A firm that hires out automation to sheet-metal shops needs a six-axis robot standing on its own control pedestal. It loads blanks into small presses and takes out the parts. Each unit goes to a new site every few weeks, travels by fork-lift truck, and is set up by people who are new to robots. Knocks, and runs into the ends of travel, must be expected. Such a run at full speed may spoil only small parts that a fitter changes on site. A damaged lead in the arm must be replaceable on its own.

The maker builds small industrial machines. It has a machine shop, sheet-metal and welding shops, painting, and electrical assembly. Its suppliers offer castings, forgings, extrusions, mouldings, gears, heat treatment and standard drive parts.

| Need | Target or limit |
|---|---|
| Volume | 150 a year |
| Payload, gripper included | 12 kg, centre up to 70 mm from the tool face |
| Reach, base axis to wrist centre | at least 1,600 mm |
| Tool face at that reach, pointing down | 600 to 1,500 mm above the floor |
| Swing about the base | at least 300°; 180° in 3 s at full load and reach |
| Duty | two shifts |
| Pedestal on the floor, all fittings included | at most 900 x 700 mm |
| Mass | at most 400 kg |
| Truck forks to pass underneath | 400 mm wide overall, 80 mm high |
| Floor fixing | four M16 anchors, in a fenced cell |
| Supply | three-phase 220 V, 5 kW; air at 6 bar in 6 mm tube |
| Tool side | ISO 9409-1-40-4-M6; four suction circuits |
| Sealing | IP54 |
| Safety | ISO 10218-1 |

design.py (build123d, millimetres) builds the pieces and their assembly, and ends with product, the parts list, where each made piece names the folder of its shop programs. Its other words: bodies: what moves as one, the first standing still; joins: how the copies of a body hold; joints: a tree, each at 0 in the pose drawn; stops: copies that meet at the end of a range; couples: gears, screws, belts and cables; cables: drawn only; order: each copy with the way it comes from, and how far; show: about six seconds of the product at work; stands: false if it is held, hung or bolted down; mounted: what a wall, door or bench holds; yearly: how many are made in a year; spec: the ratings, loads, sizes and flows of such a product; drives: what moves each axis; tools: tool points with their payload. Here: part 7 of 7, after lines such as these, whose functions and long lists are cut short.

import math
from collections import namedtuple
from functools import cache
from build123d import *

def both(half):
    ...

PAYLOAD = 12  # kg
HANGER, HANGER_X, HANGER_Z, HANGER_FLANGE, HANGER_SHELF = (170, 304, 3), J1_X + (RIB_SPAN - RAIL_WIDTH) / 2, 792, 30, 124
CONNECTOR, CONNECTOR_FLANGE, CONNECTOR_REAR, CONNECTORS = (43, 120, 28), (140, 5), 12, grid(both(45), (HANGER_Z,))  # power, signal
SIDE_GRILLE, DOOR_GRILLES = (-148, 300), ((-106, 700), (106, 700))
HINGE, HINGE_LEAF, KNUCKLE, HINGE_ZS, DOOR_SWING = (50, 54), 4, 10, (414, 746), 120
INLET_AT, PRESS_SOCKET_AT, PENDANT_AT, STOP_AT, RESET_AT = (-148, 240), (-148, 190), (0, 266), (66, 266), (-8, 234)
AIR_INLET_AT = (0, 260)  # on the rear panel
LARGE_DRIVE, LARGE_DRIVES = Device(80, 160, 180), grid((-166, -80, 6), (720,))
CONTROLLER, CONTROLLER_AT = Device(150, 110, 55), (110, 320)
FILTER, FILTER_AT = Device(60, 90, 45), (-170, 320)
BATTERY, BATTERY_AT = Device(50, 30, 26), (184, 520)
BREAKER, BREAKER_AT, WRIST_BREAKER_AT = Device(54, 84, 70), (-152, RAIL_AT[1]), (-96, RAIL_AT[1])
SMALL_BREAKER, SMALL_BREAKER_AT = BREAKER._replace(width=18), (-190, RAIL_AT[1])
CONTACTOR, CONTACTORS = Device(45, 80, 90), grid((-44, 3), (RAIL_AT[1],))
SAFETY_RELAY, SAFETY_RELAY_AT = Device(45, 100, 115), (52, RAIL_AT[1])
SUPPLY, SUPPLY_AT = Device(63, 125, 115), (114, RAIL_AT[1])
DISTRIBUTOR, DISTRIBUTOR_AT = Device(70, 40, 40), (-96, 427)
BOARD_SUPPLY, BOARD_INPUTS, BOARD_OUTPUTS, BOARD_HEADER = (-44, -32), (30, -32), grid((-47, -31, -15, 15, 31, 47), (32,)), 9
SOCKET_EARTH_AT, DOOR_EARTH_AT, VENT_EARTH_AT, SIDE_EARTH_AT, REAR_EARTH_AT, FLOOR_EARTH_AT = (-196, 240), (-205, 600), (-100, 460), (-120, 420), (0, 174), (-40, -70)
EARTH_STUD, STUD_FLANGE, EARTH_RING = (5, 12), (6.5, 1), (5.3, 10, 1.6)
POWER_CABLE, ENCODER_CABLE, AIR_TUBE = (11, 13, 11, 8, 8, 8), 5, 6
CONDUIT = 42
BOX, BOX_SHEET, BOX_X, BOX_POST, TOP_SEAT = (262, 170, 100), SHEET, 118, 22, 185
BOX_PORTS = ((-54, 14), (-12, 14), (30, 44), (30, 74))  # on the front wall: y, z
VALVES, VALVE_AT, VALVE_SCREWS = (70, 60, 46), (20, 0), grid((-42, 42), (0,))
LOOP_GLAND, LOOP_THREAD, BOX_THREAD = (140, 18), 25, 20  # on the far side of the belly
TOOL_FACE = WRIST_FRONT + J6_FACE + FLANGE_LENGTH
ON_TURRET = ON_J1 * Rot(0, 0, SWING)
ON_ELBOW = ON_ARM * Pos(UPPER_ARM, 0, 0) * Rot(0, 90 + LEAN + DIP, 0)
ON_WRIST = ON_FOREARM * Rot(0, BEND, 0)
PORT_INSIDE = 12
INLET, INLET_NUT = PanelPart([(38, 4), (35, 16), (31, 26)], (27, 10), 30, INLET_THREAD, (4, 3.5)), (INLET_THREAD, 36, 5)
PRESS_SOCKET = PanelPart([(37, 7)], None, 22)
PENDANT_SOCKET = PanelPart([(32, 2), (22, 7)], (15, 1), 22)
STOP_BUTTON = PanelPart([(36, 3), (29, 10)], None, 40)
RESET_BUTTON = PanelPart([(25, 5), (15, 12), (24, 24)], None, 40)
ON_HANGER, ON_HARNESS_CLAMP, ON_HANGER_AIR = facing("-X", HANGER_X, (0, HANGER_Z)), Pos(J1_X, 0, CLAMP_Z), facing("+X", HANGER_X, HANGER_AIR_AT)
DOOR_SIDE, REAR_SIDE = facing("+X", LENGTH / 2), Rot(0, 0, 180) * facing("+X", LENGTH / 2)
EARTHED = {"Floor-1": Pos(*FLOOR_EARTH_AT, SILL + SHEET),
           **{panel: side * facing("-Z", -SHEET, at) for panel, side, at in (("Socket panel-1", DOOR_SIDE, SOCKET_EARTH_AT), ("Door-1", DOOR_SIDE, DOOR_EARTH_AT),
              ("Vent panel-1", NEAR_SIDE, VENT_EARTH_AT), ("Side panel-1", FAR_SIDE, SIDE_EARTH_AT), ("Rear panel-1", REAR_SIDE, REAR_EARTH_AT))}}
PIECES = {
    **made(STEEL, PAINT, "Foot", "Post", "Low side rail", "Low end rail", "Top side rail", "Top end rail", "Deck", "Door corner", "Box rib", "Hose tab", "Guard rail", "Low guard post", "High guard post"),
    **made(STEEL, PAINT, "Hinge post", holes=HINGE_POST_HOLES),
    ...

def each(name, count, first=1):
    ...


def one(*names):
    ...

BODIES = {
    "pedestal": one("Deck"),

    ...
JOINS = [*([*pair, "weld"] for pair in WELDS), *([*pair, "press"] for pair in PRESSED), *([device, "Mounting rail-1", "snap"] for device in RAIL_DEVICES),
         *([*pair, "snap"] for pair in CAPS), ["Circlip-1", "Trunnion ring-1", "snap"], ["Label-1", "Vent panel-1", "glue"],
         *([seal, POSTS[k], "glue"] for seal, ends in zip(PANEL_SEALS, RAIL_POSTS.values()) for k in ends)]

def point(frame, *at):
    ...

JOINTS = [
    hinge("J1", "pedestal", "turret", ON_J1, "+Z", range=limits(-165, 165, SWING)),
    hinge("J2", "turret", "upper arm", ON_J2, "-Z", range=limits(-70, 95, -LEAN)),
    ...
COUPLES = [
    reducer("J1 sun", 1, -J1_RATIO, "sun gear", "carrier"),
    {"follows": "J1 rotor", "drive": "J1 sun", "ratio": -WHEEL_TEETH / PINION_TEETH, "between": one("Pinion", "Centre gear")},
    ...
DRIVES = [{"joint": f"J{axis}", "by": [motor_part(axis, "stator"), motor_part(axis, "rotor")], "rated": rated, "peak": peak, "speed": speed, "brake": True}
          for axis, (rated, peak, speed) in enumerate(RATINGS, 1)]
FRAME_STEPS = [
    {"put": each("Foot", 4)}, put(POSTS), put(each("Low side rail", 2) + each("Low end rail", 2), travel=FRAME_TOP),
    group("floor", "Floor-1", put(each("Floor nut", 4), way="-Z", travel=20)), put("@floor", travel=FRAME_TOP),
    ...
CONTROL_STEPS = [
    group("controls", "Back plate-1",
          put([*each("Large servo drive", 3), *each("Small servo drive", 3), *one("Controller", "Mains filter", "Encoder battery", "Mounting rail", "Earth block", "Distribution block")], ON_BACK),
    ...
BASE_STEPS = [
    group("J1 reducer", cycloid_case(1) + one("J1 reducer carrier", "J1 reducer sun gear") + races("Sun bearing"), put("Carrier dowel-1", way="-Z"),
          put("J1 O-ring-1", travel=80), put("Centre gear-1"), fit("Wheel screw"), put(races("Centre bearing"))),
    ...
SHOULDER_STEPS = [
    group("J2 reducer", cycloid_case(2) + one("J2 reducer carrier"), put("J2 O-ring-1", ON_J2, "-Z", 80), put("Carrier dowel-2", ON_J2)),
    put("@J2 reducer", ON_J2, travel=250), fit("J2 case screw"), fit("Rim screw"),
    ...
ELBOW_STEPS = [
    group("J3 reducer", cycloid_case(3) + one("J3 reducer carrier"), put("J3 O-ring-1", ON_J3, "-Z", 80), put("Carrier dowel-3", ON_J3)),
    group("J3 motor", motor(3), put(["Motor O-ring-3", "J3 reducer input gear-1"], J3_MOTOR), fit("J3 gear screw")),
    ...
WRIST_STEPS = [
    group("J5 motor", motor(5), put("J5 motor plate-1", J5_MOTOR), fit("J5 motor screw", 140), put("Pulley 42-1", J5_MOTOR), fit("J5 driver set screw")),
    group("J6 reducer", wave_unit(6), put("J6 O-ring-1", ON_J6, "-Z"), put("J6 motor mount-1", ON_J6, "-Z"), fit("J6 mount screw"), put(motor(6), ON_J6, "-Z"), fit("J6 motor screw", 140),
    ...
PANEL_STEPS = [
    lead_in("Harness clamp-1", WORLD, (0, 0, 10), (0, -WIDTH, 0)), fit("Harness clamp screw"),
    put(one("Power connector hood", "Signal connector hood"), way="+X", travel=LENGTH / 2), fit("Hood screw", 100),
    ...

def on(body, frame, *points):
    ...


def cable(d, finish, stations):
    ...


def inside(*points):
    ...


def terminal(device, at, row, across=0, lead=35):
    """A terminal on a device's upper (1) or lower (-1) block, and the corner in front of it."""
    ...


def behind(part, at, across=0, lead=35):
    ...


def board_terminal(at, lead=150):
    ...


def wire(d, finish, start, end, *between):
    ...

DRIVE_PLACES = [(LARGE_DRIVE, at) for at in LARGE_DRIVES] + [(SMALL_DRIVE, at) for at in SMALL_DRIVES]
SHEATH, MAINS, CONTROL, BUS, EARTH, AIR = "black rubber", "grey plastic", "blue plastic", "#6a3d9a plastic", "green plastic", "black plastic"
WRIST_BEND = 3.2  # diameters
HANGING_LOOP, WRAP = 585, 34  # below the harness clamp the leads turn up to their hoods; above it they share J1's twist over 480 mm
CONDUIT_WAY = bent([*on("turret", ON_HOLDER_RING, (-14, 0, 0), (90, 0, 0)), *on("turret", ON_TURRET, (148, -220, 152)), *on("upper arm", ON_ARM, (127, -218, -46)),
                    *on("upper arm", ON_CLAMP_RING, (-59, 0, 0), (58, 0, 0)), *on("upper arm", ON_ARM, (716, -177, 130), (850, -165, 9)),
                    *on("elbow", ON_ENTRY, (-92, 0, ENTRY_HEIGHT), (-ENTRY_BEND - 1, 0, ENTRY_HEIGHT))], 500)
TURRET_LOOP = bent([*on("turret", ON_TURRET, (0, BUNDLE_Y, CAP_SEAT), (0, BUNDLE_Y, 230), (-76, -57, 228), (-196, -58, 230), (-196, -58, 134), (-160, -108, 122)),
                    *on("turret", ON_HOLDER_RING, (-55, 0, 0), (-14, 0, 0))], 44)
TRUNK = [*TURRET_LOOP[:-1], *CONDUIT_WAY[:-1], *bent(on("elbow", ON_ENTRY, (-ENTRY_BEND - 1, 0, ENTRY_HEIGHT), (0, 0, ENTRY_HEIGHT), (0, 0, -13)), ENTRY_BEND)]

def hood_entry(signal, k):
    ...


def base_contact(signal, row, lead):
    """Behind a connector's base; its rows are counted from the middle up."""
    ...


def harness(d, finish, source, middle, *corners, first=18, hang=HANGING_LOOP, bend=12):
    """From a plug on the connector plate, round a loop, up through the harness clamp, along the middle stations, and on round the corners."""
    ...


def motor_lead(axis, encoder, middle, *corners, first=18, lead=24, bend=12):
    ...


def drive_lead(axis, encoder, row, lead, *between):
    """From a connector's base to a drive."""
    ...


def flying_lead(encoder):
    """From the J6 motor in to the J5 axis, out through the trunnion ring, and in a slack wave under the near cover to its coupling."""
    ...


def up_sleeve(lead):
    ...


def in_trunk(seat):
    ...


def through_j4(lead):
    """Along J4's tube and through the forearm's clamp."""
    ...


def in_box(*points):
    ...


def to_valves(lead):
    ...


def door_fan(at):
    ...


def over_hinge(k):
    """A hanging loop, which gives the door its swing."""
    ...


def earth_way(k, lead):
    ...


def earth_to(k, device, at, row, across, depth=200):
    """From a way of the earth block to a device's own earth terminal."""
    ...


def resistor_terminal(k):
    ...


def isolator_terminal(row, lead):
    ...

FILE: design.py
def earth_ring(copy):
    return on("door" if copy == "Door-1" else "pedestal", EARTHED[copy], *((EARTH_RING[1] / 2 + 1, 0, z) for z in (STUD_FLANGE[1] + EARTH_RING[2], 45)))


VALVE_REAR, VALVE_FRONT, VALVE_PORT_Z = VALVE_AT[0] - VALVES[0] / 2 + 4, VALVE_AT[0] + VALVES[0] / 2, 40
AIR_SOURCE = on("pedestal", REAR_SIDE, (*AIR_INLET_AT, -PORT_INSIDE), (*AIR_INLET_AT, -40), (AIR_INLET_AT[0], 880, -40), (AIR_INLET_AT[0], 880, -200))

# Rails
#   3 x 220 V AC, 25 A, on 4 mm2: four-pin inlet, main switch, C25 breaker, filter, two contactors in series and distribution block. 5 kW at a power factor of 0.8 is 16.4 A, all motors' 6.25 kW 20.5 A.
#     Each large drive has its own 4 mm2 line from the block; the three small ones share 1.5 mm2 behind a C10 breaker.
#     The large drives share their DC link and one braking resistor: at 380 V its 15 ohm take 9.6 kW, against 7.5 kW in a 0.5 s stop of all three; it bears 800 W, and the work gives 200 W.
#     Two phases ahead of the contactors feed the 24 V supply through a C4 breaker.
#   Earth, on 4 mm2: from the inlet's own pin to the earth block. From there one wire each runs to the earth terminals of the six drives, filter, supply, resistor and both connector bases,
#     and to a stud on the frame, the door and each panel. The motor cables take it from the drives up the arm.
#   24 V DC, 10 A, from that supply, which no stop cuts: controller 0.8 A, the six drives' control inputs 3 A, safety relay and contactor coils 0.6 A, two fans 0.5 A, valves 0.15 A.
#   24 V DC, 3.2 A, through the safety relay's delayed contacts: the brake board, and the controller's six outputs that switch it.
#   5 V DC, 0.2 A, from each drive to its encoder; 3.6 V from the back-up pack to each encoder cable's plug at its drive keeps the counts while the mains are off.
#   Air, 6 bar: rear inlet, 6 mm tube, vacuum unit in the valve box, four tool ports. Four 2 m hoses from there to the gripper come in the box.
# Loads
#   J1 and J3: 9 A rated, 23 A peak, on large drives 1 and 3; 11 mm cable with 4 x 1.5 mm2 and a brake pair. J2: 12 A, 30 A peak, on large drive 2; 13 mm cable with 4 x 2.5 mm2 and a pair. Plugs 40 A.
#   J4 to J6: 1.2 A to 2.8 A rated, 7 A peak, on small drives 1 to 3; 8 mm cable with 4 x 0.5 mm2 and a brake pair. Plugs 14 A.
#   Encoders: 5 mm cable with three pairs, on smaller plugs that no power socket takes.
#   Arm and cabinet part at the connector plate: a power connector, a signal connector and an air port. The harness clamp, on the J1 axis, takes the leads' weight and twist off them.
#   The arm's leads are torsion cable for 360 degrees a metre, and twist by 345 at most. Each is threaded from its motor with bare crimp contacts, with the split inserts out;
#     the contacts then click into their hood, and are released from it to change one lead. The J6 motor's flying leads end in two plugs under the near cover.
#   Brakes: 0.8 A each on J1 to J3, 0.27 A on J4 to J6, from the brake board's six outputs to the brake pairs at the drives. A 40 V clamp on each output closes its brake quickly.
#   Valves and vacuum switches: 5 mm cable to the controller's I/O. Fans: 24 V supply, over the door's hinge side.
# Stop circuit, in two channels
#   Always in the chain: the panel's stop button, the pendant's, the cell's outer ones by the press socket, and the braking resistor's thermal switch.
#   The pendant's key switch adds the cell's gate (automatic) or the pendant's enabling switch (teach, at 250 mm/s).
#   When the chain opens, the safety relay tells the controller, which stops the arm and closes the brakes. After 0.5 s it takes the drives' torque off and cuts the brakes' 24 V;
#   a stop button or the thermal switch also drops both contactors. It rearms only on the reset button of the panel or the cell, with both contactors' mirror contacts closed.
#   With the key on teach and the enabling switch held, the pendant can release one brake at a time, to free the arm.
# The pendant and the cell's switches plug in from outside. A lead's cores are drawn as one cable, without the ties that hold it in the pedestal
CABLES = [
    cable(CONDUIT, "black plastic", CONDUIT_WAY),
    cable(WRAP, "black plastic", TURRET_LOOP[2:]),
    motor_lead(1, False, up_sleeve(0), *on("turret", ON_TURRET, (-20, 165, 190)), first=40, lead=48),
    motor_lead(1, True, up_sleeve(1), *on("turret", ON_TURRET, (-32, 125, 224)), first=90, lead=30),
    motor_lead(2, False, up_sleeve(2), first=55, lead=56),
    motor_lead(2, True, up_sleeve(3), *on("turret", ON_TURRET, (24, 230, 240)), first=110, lead=40),
    motor_lead(3, False, TRUNK, *on("elbow", ON_ELBOW, (140, -15, LOOP_GLAND[1] + 3), (140, 118, LOOP_GLAND[1] + 3), (192, 136, -25), (160, 130, -110), (76, 122, -165)), first=35, lead=66),
    motor_lead(3, True, in_trunk(0), *on("elbow", ON_ELBOW, (146, -10, 14), (140, 40, LOOP_GLAND[1] - 6), (140, 118, LOOP_GLAND[1] - 6), (182, 139, -27), (152, 138, -104), (66, 144, -150)), first=22, lead=64),
    motor_lead(4, False, in_trunk(1)), motor_lead(4, True, in_trunk(2)),
    motor_lead(5, False, in_trunk(3), *through_j4(0), lead=26, bend=WRIST_BEND),
    motor_lead(5, True, in_trunk(4), *through_j4(1), lead=36, bend=WRIST_BEND),
    *(motor_lead(6, encoder, in_trunk(5 + encoder), *through_j4(2 + encoder), lead=32, bend=WRIST_BEND) for encoder in (False, True)),
    flying_lead(False), flying_lead(True),
    harness(ENCODER_CABLE, SHEATH, hood_entry(True, 6), in_trunk(7), *to_valves(0)),
    harness(AIR_TUBE, AIR, on("pedestal", ON_HANGER_AIR, (0, 0, 17), (0, 0, 42)), in_trunk(8), *to_valves(1), hang=HANGING_LOOP + 16),
    drive_lead(1, False, -1, 45), drive_lead(2, False, -2, 50), drive_lead(3, False, 0, 92),
    *(drive_lead(axis, False, axis - 3, 136 - 8 * axis, (-60 + 4 * axis, 30, HANGER_Z + 14 * axis - 36)) for axis in (4, 5, 6)),
    *(drive_lead(axis, True, axis - 4, 104, (-6 - 8 * axis, 40 * axis - 100, HANGER_Z + 10 * axis - 66)) for axis in (1, 2, 3)),
    drive_lead(4, True, 0, 70), drive_lead(5, True, 1, 55), drive_lead(6, True, 2, 40),
    wire(ENCODER_CABLE, SHEATH, base_contact(True, 3, 25), terminal(CONTROLLER, CONTROLLER_AT, 1, 60, 175), *inside((10, 170, 834))),
    wire(AIR_TUBE, AIR, AIR_SOURCE, on("pedestal", ON_HANGER_AIR, (0, 0, -PORT_INSIDE), (0, 0, -40)), *inside((70, 110, 880), (70, 110, 740))),
    *(wire(AIR_TUBE, AIR, in_box((VALVE_FRONT, y, z), (VALVE_FRONT + 14, y, z)), in_box((BOX[0] / 2 - PORT_INSIDE, *at), (BOX[0] / 2 - PORT_INSIDE - 14, *at)))
      for (y, z), at in zip(((-24, 14), (-8, 14), (8, 20), (24, 20)), BOX_PORTS)),
    wire(9, MAINS, behind(INLET, INLET_AT, 6, 40), isolator_terminal(-1, 40), *inside((245, -142, 400), (200, 181, 400))),
    wire(9, MAINS, isolator_terminal(1, 70), terminal(BREAKER, BREAKER_AT, 1, 0, 120), *inside((150, 151, 510), (40, -152, 510))),
    wire(4, EARTH, earth_way(2, 100), behind(INLET, INLET_AT, -4, 25), *inside((-40, -100, 270), (225, -100, 270))),
    wire(4, EARTH, earth_way(1, 90), earth_ring("Socket panel-1"), *inside((-50, -112, 290), (230, -112, 290))),
    wire(4, EARTH, earth_way(0, 70), earth_ring("Vent panel-1")),
    wire(4, EARTH, earth_way(3, 75), resistor_terminal(0)),
    wire(4, EARTH, earth_way(4, 190), earth_ring("Floor-1")),
    wire(4, EARTH, earth_way(5, 300), earth_ring("Door-1"), *over_hinge(2)),
    wire(4, EARTH, earth_way(8, 45), earth_ring("Rear panel-1"), *inside((-189, 6, REAR_EARTH_AT[1]))),
    wire(4, EARTH, earth_way(9, 380), earth_ring("Side panel-1")),
    earth_to(10, FILTER, FILTER_AT, -1, 24, 70),
    *(earth_to(11 + k, device, at, -1, -18 if device is LARGE_DRIVE else 14) for k, (device, at) in enumerate(DRIVE_PLACES)),
    *(wire(4, EARTH, earth_way(17 + signal, 174), base_contact(signal, -3.6, 30), *inside((-60, y, 600), (-42, y, 700))) for signal, (y, _) in enumerate(CONNECTORS)),
    earth_to(19, SUPPLY, SUPPLY_AT, -1, -8, 150),
    wire(9, MAINS, terminal(BREAKER, BREAKER_AT, -1), terminal(FILTER, FILTER_AT, 1, 0, 60)),
    wire(9, MAINS, terminal(FILTER, FILTER_AT, -1, 0, 95), terminal(CONTACTOR, CONTACTORS[0], -1, -8, 50)),
    wire(9, MAINS, terminal(CONTACTOR, CONTACTORS[0], 1, -8), terminal(CONTACTOR, CONTACTORS[1], -1, 0)),
    wire(9, MAINS, terminal(CONTACTOR, CONTACTORS[1], 1, 8, 65), terminal(DISTRIBUTOR, DISTRIBUTOR_AT, -1, 20, 115)),
    *(wire(9, MAINS, terminal(DISTRIBUTOR, DISTRIBUTOR_AT, 1, 16 * k - 24, 172), terminal(*DRIVE_PLACES[k], -1, -8, 32)) for k in range(3)),
    wire(9, MAINS, terminal(DISTRIBUTOR, DISTRIBUTOR_AT, 1, 24, 62), terminal(BREAKER, WRIST_BREAKER_AT, 1, 18, 32)),
    wire(7, MAINS, terminal(BREAKER, WRIST_BREAKER_AT, -1, 0, 130), terminal(*DRIVE_PLACES[3], -1, -2, 50)),
    *(wire(7, MAINS, terminal(*DRIVE_PLACES[k], -1, -10), terminal(*DRIVE_PLACES[k + 1], -1, -2)) for k in (3, 4)),
    wire(7, MAINS, terminal(FILTER, FILTER_AT, -1, 14, 110), terminal(SMALL_BREAKER, SMALL_BREAKER_AT, 1, 0, 85)),
    wire(5, MAINS, terminal(SMALL_BREAKER, SMALL_BREAKER_AT, -1, 0, 65), terminal(SUPPLY, SUPPLY_AT, -1, -20, 30)),
    *(wire(5, MAINS, terminal(*DRIVE_PLACES[k], -1, 18, 22), terminal(*DRIVE_PLACES[k + 1], -1, -26, 22)) for k in (0, 1)),
    wire(7, MAINS, terminal(*DRIVE_PLACES[1], -1, 28, 38), resistor_terminal(2), *inside((-32, -90, 300))),
    wire(4, CONTROL, terminal(SUPPLY, SUPPLY_AT, 1, -20), terminal(SAFETY_RELAY, SAFETY_RELAY_AT, 1, 5)),
    wire(4, CONTROL, terminal(SUPPLY, SUPPLY_AT, -1, 20), terminal(CONTROLLER, CONTROLLER_AT, 1, 30, 95)),
    *(wire(4, CONTROL, terminal(SAFETY_RELAY, SAFETY_RELAY_AT, 1, -5 * k, 30 + 10 * k), terminal(CONTACTOR, CONTACTORS[1 - k], 1, 15 * (2 * k - 1), 55 + 10 * k)) for k in (0, 1)),
    wire(4, CONTROL, terminal(SAFETY_RELAY, SAFETY_RELAY_AT, -1, -6), board_terminal(BOARD_SUPPLY)),
    # Mirror contacts, thermal switch, and stop signal with the brake outputs' 24 V
    *(wire(4, CONTROL, terminal(CONTACTOR, at, -1, 12, 45 + 10 * k), terminal(SAFETY_RELAY, SAFETY_RELAY_AT, -1, -12 - 5 * k, 20 + 10 * k)) for k, at in enumerate(CONTACTORS[::-1])),
    wire(4, CONTROL, resistor_terminal(1), terminal(SAFETY_RELAY, SAFETY_RELAY_AT, -1, 17, 50)),
    wire(5, CONTROL, terminal(SAFETY_RELAY, SAFETY_RELAY_AT, -1, 12, 25), terminal(CONTROLLER, CONTROLLER_AT, 1, -30, 85)),
    # Safe torque off, control supply and encoder back-up, each from drive to drive
    wire(4, CONTROL, terminal(SAFETY_RELAY, SAFETY_RELAY_AT, 1, 15, 80), terminal(*DRIVE_PLACES[5], -1, -17, 45)),
    wire(4, CONTROL, terminal(SUPPLY, SUPPLY_AT, 1, -5, 60), terminal(*DRIVE_PLACES[5], -1, 18, 25)),
    *(wire(6, CONTROL, *(terminal(device, at, -1, 5 - device.width / 2, 228 - device.depth) for device, at in DRIVE_PLACES[k:k + 2])) for k in range(5)),
    *(wire(2, CONTROL, terminal(BATTERY, BATTERY_AT, 1, pole, 180), terminal(*DRIVE_PLACES[5], 1, 12 + pole, 56)) for pole in both(1.5)),
    *(wire(3, CONTROL, terminal(*DRIVE_PLACES[k], 1, 12, 194 - DRIVE_PLACES[k][0].depth), terminal(*DRIVE_PLACES[k + 1], 1, 4, 194 - DRIVE_PLACES[k + 1][0].depth)) for k in range(5)),
    wire(5, CONTROL, behind(STOP_BUTTON, STOP_AT), terminal(SAFETY_RELAY, SAFETY_RELAY_AT, -1, 0, 90)),
    wire(4, CONTROL, behind(RESET_BUTTON, RESET_AT), terminal(SAFETY_RELAY, SAFETY_RELAY_AT, -1, -2, 160)),
    wire(6, CONTROL, behind(PENDANT_SOCKET, PENDANT_AT, -4), terminal(SAFETY_RELAY, SAFETY_RELAY_AT, -1, 6, 130)),
    wire(6, BUS, behind(PENDANT_SOCKET, PENDANT_AT, 4, 90), terminal(CONTROLLER, CONTROLLER_AT, -1, 0)),
    wire(6, CONTROL, behind(PRESS_SOCKET, PRESS_SOCKET_AT, 4), terminal(CONTROLLER, CONTROLLER_AT, -1, -30)),
    wire(6, CONTROL, behind(PRESS_SOCKET, PRESS_SOCKET_AT, -4, 90), terminal(SAFETY_RELAY, SAFETY_RELAY_AT, 1, -8, 150)),
    wire(5, CONTROL, terminal(CONTROLLER, CONTROLLER_AT, -1, -60), board_terminal(BOARD_INPUTS, 90)),
    wire(5, BUS, terminal(CONTROLLER, CONTROLLER_AT, 1, 45, 135), terminal(*DRIVE_PLACES[5], 1, 17, 40)),
    *(wire(4, BUS, terminal(*DRIVE_PLACES[k], 1, 16, 25), terminal(*DRIVE_PLACES[k + 1], 1, 0, 55 if k == 2 else 25)) for k in range(5)),
    *(wire(4, CONTROL, board_terminal(at, 222), terminal(device, place, -1, 8, 222 - device.depth)) for at, (device, place) in zip(BOARD_OUTPUTS, DRIVE_PLACES)),
    *(wire(4, CONTROL, terminal(SUPPLY, SUPPLY_AT, 1, 10 + 10 * k, 120 + 6 * k), door_fan(at), *inside((6 * k - 15, -205, 560)), *over_hinge(k),
           *on("door", DOOR_SIDE, (-215 + 8 * k, 680, -70))) for k, at in enumerate(DOOR_GRILLES)),
]

product = {
    "name": "Six-axis press-tending robot on its control pedestal",
    "yearly": 150,
    "pieces": PIECES,
    "bodies": BODIES,
    "joins": JOINS,
    "joints": JOINTS,
    "stops": [{"joint": "door", "at": DOOR_SWING, "between": one("Hinge moving leaf", "Hinge fixed leaf")},
              *({"joint": "latch", "at": angle, "between": one("Latch spindle", "Latch body")} for angle in (0, 90))],
    "couples": COUPLES,
    "drives": DRIVES,
    "tools": [{"on": "Tool flange-1", "at": point(ON_WRIST, TOOL_FACE, 0, 0), "payload_kg": PAYLOAD}],
    "cables": CABLES,
    "order": FRAME_STEPS + CONTROL_STEPS + BASE_STEPS + SHOULDER_STEPS + ELBOW_STEPS + WRIST_STEPS + PANEL_STEPS,
    "show": [{"move": {"J1": -85, "J2": 55, "J3": -45, "J4": 6, "J5": 62}, "seconds": 1.3},
             {"move": {"J2": 72, "J3": -50, "J5": 50}, "seconds": 0.5},
             {"move": {"J2": 45, "J3": -50, "J5": 77}, "seconds": 0.6},
             {"move": {"J1": 85, "J2": 75, "J3": -85, "J5": 82, "J6": 180}, "seconds": 1.5},
             {"move": {"J2": 60, "J3": -70, "J4": 170, "J5": 0}, "seconds": 1},
             {"move": {"J1": 0, "J2": 0, "J3": 0, "J4": 0, "J5": 0, "J6": 0}, "seconds": 1.3}],
    "stands": False,  # held down by four M16 anchors, which are the site's, inside a fenced cell
    "mounted": each("Foot", 4),
    "spec": {"grams": 330000,
             "ip": 54, "volts": 220, "watts": 5000, "mates": [["Tool flange-1", "PCD 40"]],
             "loads": [{"on": "Tool flange-1", "newtons": round(9.81 * PAYLOAD), "way": [0, 0, -1], "at": point(ON_WRIST, TOOL_FACE, 0, 0)}]},
}
